**Taper lock bushing, size 2525, for 35 mm shafts**

**Who needs it**
- Maintenance fitters and machine builders who mount pulleys, sprockets and couplings on plain keyed shafts.
- They want to keep one stock hub and match it to the shaft at hand.

**What it must fit**
- Standard 2525 hub: tapered hole 85.7 mm at the outer face, 4° a side, 63.5 mm long.
- The hub has three half holes on an 82.55 mm circle, parallel to the shaft. One is smooth and blind. The other two, 95° either side of it, are threaded 1/2 BSW.
- Shafts from 34.90 to 35.03 mm, most of them h9, with a 10 x 8 key to DIN 6885.

**Goals**
- Carry 30 kW at 1,450 rpm by grip alone on an h9 shaft; the key is for shocks.
- Survive starting peaks of twice that torque with the key fitted.
- Keep the hub's seat true to the bore within 0.05 mm.
- Go on and come off with a hexagon key and a torque wrench, at no more than 60 Nm. No puller, no heat.
- No screw may stand out beyond the hub's outer face.
- Supplied with everything needed except the key.

**Environment**
- Dusty, damp machine halls. Drives may stay untouched for years between belt changes.

**Volume and cost**
- 20,000 a year.
- A cheap product: buyers compare it with equals on price.

**Who makes it**
- An iron foundry with its own machine shop.
- The shop has no mandrels to hold work by its bore, and screws are bought in.

## Design

**What the hub leaves me to decide**

The hub fixes the outside: a cone 85.7 mm across at the large end, 4° a side and 63.5 mm long, which makes the small end 76.8 mm. It also fixes three half holes. What I can choose is how the sleeve closes on the shaft, how the screws push it, how it comes off, and what it is made of.

First the loads. 30 kW at 1,450 rpm is 30,000 / 152 rad/s, or about 200 Nm, to be held by friction alone. Starting peaks are 400 Nm, with the key helping.

**Thrust from half a thread**

The hub's threaded halves must face smooth halves in the bushing. A screw then climbs in the hub's thread and pushes on a floor in the bushing, driving the cone home. One turn moves it 25.4 / 12 = 2.117 mm, which takes 0.30 mm off the diameter. That is fine control for a fitter.

I set the torque at 50 Nm, leaving some room under the 60 Nm limit. With oiled threads and a nut factor of 0.22, each screw gives 50,000 / (0.22 x 12.7) = 17,900 N. Two give 35.8 kN. At a friction of 0.15 the wedge turns this into 35.8 / (sin 4° + 0.15 cos 4°) = 163 kN on the cone. If the pressure is even, the bore holds 0.15 x 163 kN x 17.5 mm = about 430 Nm. The cone, at a mean radius of 40.6 mm, holds about 1,000 Nm.

For the screw I compare half an inch of length with a full inch. The 25.4 mm screw has 19.7 mm of thread between its end chamfers. Over half a 12.7 mm cylinder that is 17,900 / (20 x 19.7) = 45 N/mm² of shear in the hub, and slightly more because the hub holds a little less than half the thread near its face. A half-inch screw would keep only 7 mm of thread and nearly triple the stress. The inch screw wins. It is bought, in 42CrMo4 at about 45 HRC, with a socket for a 6 mm key and an oval point.

The pockets are 13 mm across, so the screw turns freely in them, and 25 mm deep to the rim of the floor. The floor is simply what a 140° drill leaves. The oval point rests on that cone and puts the screw's end about 1.5 mm below the bushing's face. The point will bed into the iron, so the screws need tightening a second time.

**A ring that has to bend**

A closed iron ring won't shrink onto a shaft, so the bushing needs a slit. Two full cuts would close most easily, but they leave two loose halves to juggle while fitting. A single slit keeps one piece, but then the iron opposite has to act as a hinge. Between the bore and the third half hole that iron would be 17.4 mm thick, and too much of the thrust would go into bending it.

So I let the same saw cut run on past the bore into the far side, to 28 mm from the axis. This leaves a web of 6.9 mm behind the third hole. Bending stiffness goes with the cube of thickness, so that section is about sixteen times softer. The slit lies midway between the two pockets, which makes the screws push evenly on both sides of it.

Next the bore. An H7 bore can be as small as 35.00 mm and would not pass over a 35.03 mm shaft. E8 gives 35.050 to 35.089 mm and slides on, with 0.02 mm to spare at the tightest before the saw cut. The price is more closing on thin shafts. The worst case is 35.089 on 34.90, a play of 0.19 mm. The bore's circumference must lose π x 0.19 = 0.6 mm. At the rim, half as far again from the hinge, that becomes about 0.9 mm. The 1.8 mm slit stays half open; a 0.5 mm slit would shut before the bore gripped.

The keyway is 10 mm wide and reaches 20.9 mm from the axis, which leaves 0.4 mm above the key. Clamping uses about 0.1 mm of this, so the key never props the bore open. I place it 55° from the third hole, in thick iron and clear of both the slit and the web.

**Getting it off after years**

A 4° wedge is below the friction angle of dry iron, about 8.5° at a friction of 0.15, so it stays locked when the screws come out. That is good in service and a nuisance at a belt change. The third half hole answers it. In the bushing it is threaded, and it faces the hub's smooth one. A screw taken from a pocket goes in here, pushes on the hub's floor and jacks the bushing out. Freeing the cone takes roughly 163 kN x (0.15 - 0.07) = 13 kN, and one screw gives 17.9 kN. No extra part is needed, so the box holds the bushing and two screws. The screws are packed oiled, and a 10 ml sachet of grease goes with them: the hole left empty in service takes 8 ml at most.

**Iron, and the order of cutting it**

Steel would bend with far more in reserve, but a blank of 90 mm bar weighs 3.2 kg for a part of about 2 kg, and this maker pours iron. Nodular iron would also stretch further, at the cost of treating the melt. I choose grey iron GJL-250, sand cast with a cored bore, because price decides here. The web pays for that choice, as the check below shows.

The half holes settle the sequence. A drill or tap wanders if half of it cuts air, so the casting carries a rib along each hole. The holes are drilled and tapped in whole metal, and turning the cone then removes the ribs and opens them. The removal thread runs from face to face, 30 turns, so the tap runs out at the far end.

With no mandrel, I ask for a short spigot on the large end for the chuck. Bore and cone are finished in that one holding, so they run true to each other. The spigot is turned away later. The keyway is broached straight through.

The saw cut comes last, after gauging, because the body is stiff only while it is whole. The bushing is then brushed by hand, since tumbling would chip the half thread, and blackened and oiled. The coat is a micron or two and changes no fit. Both rims have 0.6 mm chamfers and the bore 0.4 mm.

**Fitting**

Clean cone, bore and shaft and leave them dry. On an oily cone with a friction of 0.05, the same screws would press with about 300 kN and could burst the hub. So the order to clean them is printed on the box, and a standard hub has to be tested with the cone oiled and both well-oiled screws at 60 Nm, in case a fitter skips it. Put the bushing in the hub with threaded halves facing smooth ones and start the screws by hand; they come oiled, and need fresh oil at a refit. Seat the key, slide everything on, and tighten in turn to 50 Nm. Go round again at 50 Nm until neither screw moves, and fill the empty hole with grease against dirt. Never tighten the bushing without a shaft in it, because only the shaft stops the web from bending too far.

**Check against the brief**

- **Hub fit:** met. The large end is held to ±0.025 mm, which moves the seat by 0.18 mm each way. The 4° is held to 1.5 minutes, and the half holes to a 0.1 mm zone on the hub's circle, which leaves a screw 0.1 mm a side in its pocket. On the thinnest shaft the bushing is drawn in by about 1.4 mm, and its small end stands out of the hub by that much.
- **Shafts of 34.90 to 35.03 mm:** the bore as gauged slides on and the slit stays open. Sawing can release stress in the casting and close the bore, so it has to be measured again after the cut; if the 0.02 mm is lost, the casting needs stress relief before boring. The web is to be tested. I estimate about 0.2% strain on the thinnest shaft, and this iron breaks at 0.3 to 0.8%. This is the design's weakest spot.
- **200 Nm by grip on h9 shafts:** to be tested. Even pressure gives 430 Nm, but bending and uneven contact may bring it down to about 250 Nm on the smallest h9 shaft. Below h9 it falls further and the key must help.
- **400 Nm peaks with the key:** to be tested. With even pressure the cone holds about 1,000 Nm, but on a thin shaft bending the web takes part of the thrust. If a full-length key took the whole peak, 21 kN on 3 x 63.5 mm of keyway wall would be 110 N/mm², which the iron bears easily in compression.
- **Seat true within 0.05 mm:** the limit is 0.03 mm, gauged before sawing. Run-out when clamped is to be tested.
- **Hand tools, 60 Nm at most:** to be tested. Fitting takes a hexagon key and a torque wrench, at 50 Nm. A hammer and a block would help to seat the cone but are more than the brief allows, so further rounds at 50 Nm, until neither screw moves, take their place. The 163 kN on the cone comes from the screws' 35.8 kN alone and counts on no blow, but the grip this gives has to be tested. Release is to be tested: 17.9 kN against 13 kN on a clean cone leaves little for rust.
- **No screw standing out:** met at nominal sizes, about 1.5 mm below the bushing's face. The seat can stand 0.18 mm proud and the pocket's depth varies by 0.2 mm, which leaves about 1 mm for the screw's own length. Bought screws vary by several tenths, so with pockets 24 mm deep, which would leave under 0.1 mm, some would stand out. The limits are still to be tested.
- **Supplied complete except the key:** met for a new bushing, with the screws ready oiled and the grease in a sachet. Fresh oil and grease at a refit are the fitter's own.
- **Dust and damp:** to be tested. Oiled blackening is light protection, and the cone and bore lose their oil when they are cleaned for fitting.
- **Cheap at 20,000 a year:** not costed. Casting, machining and screws have to be priced and set against what equals sell for before release.

The bushing can't be released until the tests above are passed and its cost has been set against its equals' prices.

design.py (build123d, millimetres) builds the pieces and their assembly, and ends with product, the parts list, where each made piece names the folder of its shop programs. Its other words: bodies: what moves as one, the first standing still; order: each copy with the way it comes from, and how far; beside: lies by the product; part_of: the larger machine; yearly: how many are made in a year; spec: the ratings, loads, sizes and flows of such a product; tolerances: datums, sizes and fits that matter, by piece.

FILE: design.py
import math

from build123d import *


# Cone: taper bush 2525, which is taper bush 2517 made longer
BIG_D = 85.7
LENGTH = 63.5
HALF_ANGLE = 4
SLOPE = math.tan(math.radians(HALF_ANGLE))
SMALL_D = BIG_D - 2 * LENGTH * SLOPE
RIM_CHAMFER = 0.6  # on both rims
CONE_BAND = 0.05  # on the diameter, which moves the seat in the hub by 0.18 each way

# Bore and keyway: 35 E8 to ISO 286, for a 10 x 8 key to DIN 6885
SHAFT_D = 35
BORE_D = SHAFT_D + 0.05  # the low limit of E8
BORE_BAND = 0.039
BORE_CHAMFER = 0.4
KEY_WIDTH = 10
KEY_REACH = SHAFT_D / 2 + 3.4  # from the axis, to the middle of the depth's 3.3 to 3.5

# The slit and the relief slot are one saw cut; the web behind the slot bends until the bore meets the shaft,
# to 90 N/mm2 on a shaft at size and 185 on the smallest h9 shaft
SLIT_WIDTH = 1.8
RELIEF_REACH = 28  # from the axis

# Directions round the axis, from the keyway
JACK_ANGLE = 55
SLIT_ANGLE = JACK_ANGLE + 180
POCKET_ANGLES = [SLIT_ANGLE + side * 85 for side in (-1, 1)]

# Half holes, which the hub's halves make whole; the removal thread and the screws are 1/2 BSW to BS 84
HOLE_CIRCLE = 82.55
THREAD_D = 12.7  # the 55 degree threads are drawn plain at this size
PITCH = 25.4 / 12
JACK_SINK_D = 13.5
HOLE_POSITION = 0.1  # the zone's diameter; it leaves a screw 0.1 a side in its pocket
POCKET_D = 13
POCKET_DEPTH = 25  # to the floor's rim, which seats the screw 1.5 under the face
DRILL_ANGLE = 140  # the floor is left by the drill's point
POCKET_POINT = POCKET_D / 2 / math.tan(math.radians(DRILL_ANGLE / 2))

# Bought set screw, 1/2 x 1 in, with an oval point and a socket for a hexagon key to ISO 2936
SCREW_LENGTH = 25.4
SCREW_END_D = 10
SCREW_CHAMFER = (THREAD_D - SCREW_END_D) / 2
POINT_HEIGHT = 3
SOCKET_AF = 6.08  # for a 6 mm key: the middle of 6.02 to 6.14, as in ISO 4026
SOCKET_DEPTH = 8
SOCKET_MOUTH_D = 8
SCREW_TORQUE = 50000  # N mm
NUT_FACTOR = 0.22  # oiled half thread and point
SCREW_THRUST = round(SCREW_TORQUE / (NUT_FACTOR * THREAD_D), -2)  # newtons on the pocket's floor

BUSHING_TURN = 90 - SLIT_ANGLE
STANDING_AT = (-41, -26, 0)
LYING_AT = (-26.5, -47.5, THREAD_D / 2)
LYING_HEADING = 168

UPWARD = (Align.CENTER, Align.CENTER, Align.MIN)
DOWNWARD = (Align.CENTER, Align.CENTER, Align.MAX)


def cone_d(z):
    return SMALL_D + 2 * z * SLOPE


def on_hole_circle(angle, z):
    """A place on the axis of a half hole, at height z."""
    return Rot(0, 0, angle) * Pos(HOLE_CIRCLE / 2, 0, z)


def hole_point(angle, z, inward=0):
    return list((on_hole_circle(angle, z) * Pos(-inward, 0, 0)).position)


def make_bushing():
    """Stands on its small end, about z, with the keyway toward +x."""
    with BuildPart() as bushing:
        with BuildSketch(Plane.XZ) as wall:
            Polygon((BORE_D / 2, 0), (SMALL_D / 2, 0), (BIG_D / 2, LENGTH), (BORE_D / 2, LENGTH), align=None)
            chamfer(wall.vertices().sort_by(Axis.X)[-2:], RIM_CHAMFER)
            chamfer(wall.vertices().sort_by(Axis.X)[:2], BORE_CHAMFER)
        revolve(axis=Axis.Z)

        # Two smooth, blind half holes, whose floors take the screws' thrust
        with Locations(*[on_hole_circle(angle, LENGTH - POCKET_DEPTH) for angle in POCKET_ANGLES]):
            Cylinder(POCKET_D / 2, POCKET_DEPTH, align=UPWARD, mode=Mode.SUBTRACT)
            Cone(0, POCKET_D / 2, POCKET_POINT, align=DOWNWARD, mode=Mode.SUBTRACT)

        # The half hole that jacks the bushing out, threaded from face to face
        with Locations(on_hole_circle(JACK_ANGLE, LENGTH)):
            CounterSinkHole(THREAD_D / 2, JACK_SINK_D / 2, counter_sink_angle=90)

        # Keyway, slit and relief slot
        with BuildSketch():
            outward = (Align.MIN, Align.CENTER)
            Rectangle(KEY_REACH, KEY_WIDTH, align=outward)
            Rectangle(BIG_D, SLIT_WIDTH, rotation=SLIT_ANGLE, align=outward)
            Rectangle(RELIEF_REACH, SLIT_WIDTH, rotation=JACK_ANGLE, align=outward)
        extrude(amount=LENGTH, mode=Mode.SUBTRACT)
    return bushing.part


def make_set_screw():
    """Stands on its socket end, about z."""
    r, end_r, shoulder = THREAD_D / 2, SCREW_END_D / 2, SCREW_LENGTH - POINT_HEIGHT
    with BuildPart() as screw:
        with BuildSketch(Plane.XZ):
            with BuildLine():
                Polyline((0, SCREW_LENGTH), (0, 0), (end_r, 0), (r, SCREW_CHAMFER),
                         (r, shoulder - SCREW_CHAMFER), (end_r, shoulder))
                EllipticalCenterArc((0, shoulder), end_r, POINT_HEIGHT)
            make_face()
        revolve(axis=Axis.Z)

        # Socket, with a countersunk mouth
        with BuildSketch():
            RegularPolygon(SOCKET_AF / 2, 6, major_radius=False)
        extrude(amount=SOCKET_DEPTH, mode=Mode.SUBTRACT)
        Cone(SOCKET_MOUTH_D / 2, 0, SOCKET_MOUTH_D / 2, align=UPWARD, mode=Mode.SUBTRACT)
    return screw.part


if __name__ == "__main__":
    bushing, set_screw = make_bushing(), make_set_screw()
    assembly = Compound(children=[
        Location((0, 0, 0), (0, 0, BUSHING_TURN)) * bushing,  # Bushing-1
        Location(STANDING_AT) * set_screw,  # Set screw-1
        Location(LYING_AT, (0, 0, LYING_HEADING)) * Rot(0, 90, 0) * set_screw,  # Set screw-2
    ])

product = {
    "name": "Taper lock bushing 2525, bore 35",
    "yearly": 20000,
    "part_of": "belt or chain drive",
    "pieces": {
        "Bushing": {"folder": "bushing", "material": "cast iron", "finish": "blackened steel",
                    "threads": [{"male": False, "d": THREAD_D, "pitch": PITCH,
                                 "from": hole_point(JACK_ANGLE, LENGTH), "to": hole_point(JACK_ANGLE, 0)}]},
        "Set screw": {"bought": "socket set screw 1/2 BSW x 1 in, oval point, 45 HRC",
                      "material": "alloy steel 42CrMo4", "finish": "blackened steel", "grams": 19,
                      "threads": [{"male": True, "d": THREAD_D, "pitch": PITCH, "from": [0, 0, SCREW_CHAMFER],
                                   "to": [0, 0, SCREW_LENGTH - POINT_HEIGHT - SCREW_CHAMFER]}]},
    },
    # In the customer's hub the screws draw the cone in by 0.6 mm on a shaft at size, and by 1.4 on one 0.1 under;
    # without that hub the pieces lie loose and have no joints
    "bodies": {"bushing": ["Bushing-1"]},
    "beside": ["Set screw-1", "Set screw-2"],
    "order": [
        {"put": ["Bushing-1"]},
        {"put": ["Set screw-1", "Set screw-2"], "from": [-1, 0, 0], "travel": SCREW_LENGTH},
    ],
    "tolerances": {
        "Bushing": {
            "general": "ISO 2768-mK",
            "datums": [[-BIG_D / 3, 0, LENGTH], [-BORE_D / 2, 0, LENGTH / 2]],
            # All limits are gauged before the slit is sawn; places and run-out count from the bore
            "cone": {"d": BIG_D, "size": [-CONE_BAND / 2, CONE_BAND / 2], "half_angle": HALF_ANGLE,
                     "angle_minutes": [-1.5, 1.5], "run_out": 0.03, "ra": 1.6,
                     "gauge": "taper ring with a step for the large face; blued, it bears on 80%"},
            "keyway": {"w": KEY_WIDTH, "size": "JS9", "symmetry": 0.05, "ra": 3.2, "gauge": "key plug, go and no-go"},
            "features": [
                {"at": [0, 0, LENGTH / 2], "d": BORE_D, "size": [0, BORE_BAND], "ra": 1.6},
                {"at": [KEY_REACH, 0, LENGTH / 2], "place": 0.05},  # the keyway's floor
                *[{"at": hole_point(angle, LENGTH - POCKET_DEPTH / 2), "d": POCKET_D, "size": "H11",
                   "position": HOLE_POSITION} for angle in POCKET_ANGLES],
                {"at": hole_point(JACK_ANGLE, LENGTH / 2), "d": THREAD_D, "position": HOLE_POSITION},
            ],
        },
    },
    "spec": {
        "mates": [
            ["Bushing-1", "taper bush 2525"],
            ["Bushing-1", f"keyed hub {SHAFT_D}"],
            ["Set screw-1", "1/2-12 BSW"],
            ["Set screw-2", "1/2-12 BSW"],
        ],
        # Each screw's thrust, on its pocket's floor; in use the hub's cone bears it, and the bushing carries
        # about 430 Nm without a key and 1000 Nm with one
        "loads": [{"on": "Bushing-1", "newtons": SCREW_THRUST, "way": [0, 0, -1],
                   "at": hole_point(BUSHING_TURN + angle, LENGTH - POCKET_DEPTH - POCKET_POINT / 2, POCKET_D / 4)}
                  for angle in POCKET_ANGLES],
        "size": [None, None, LENGTH],
        "grams": 1900,
    },
}
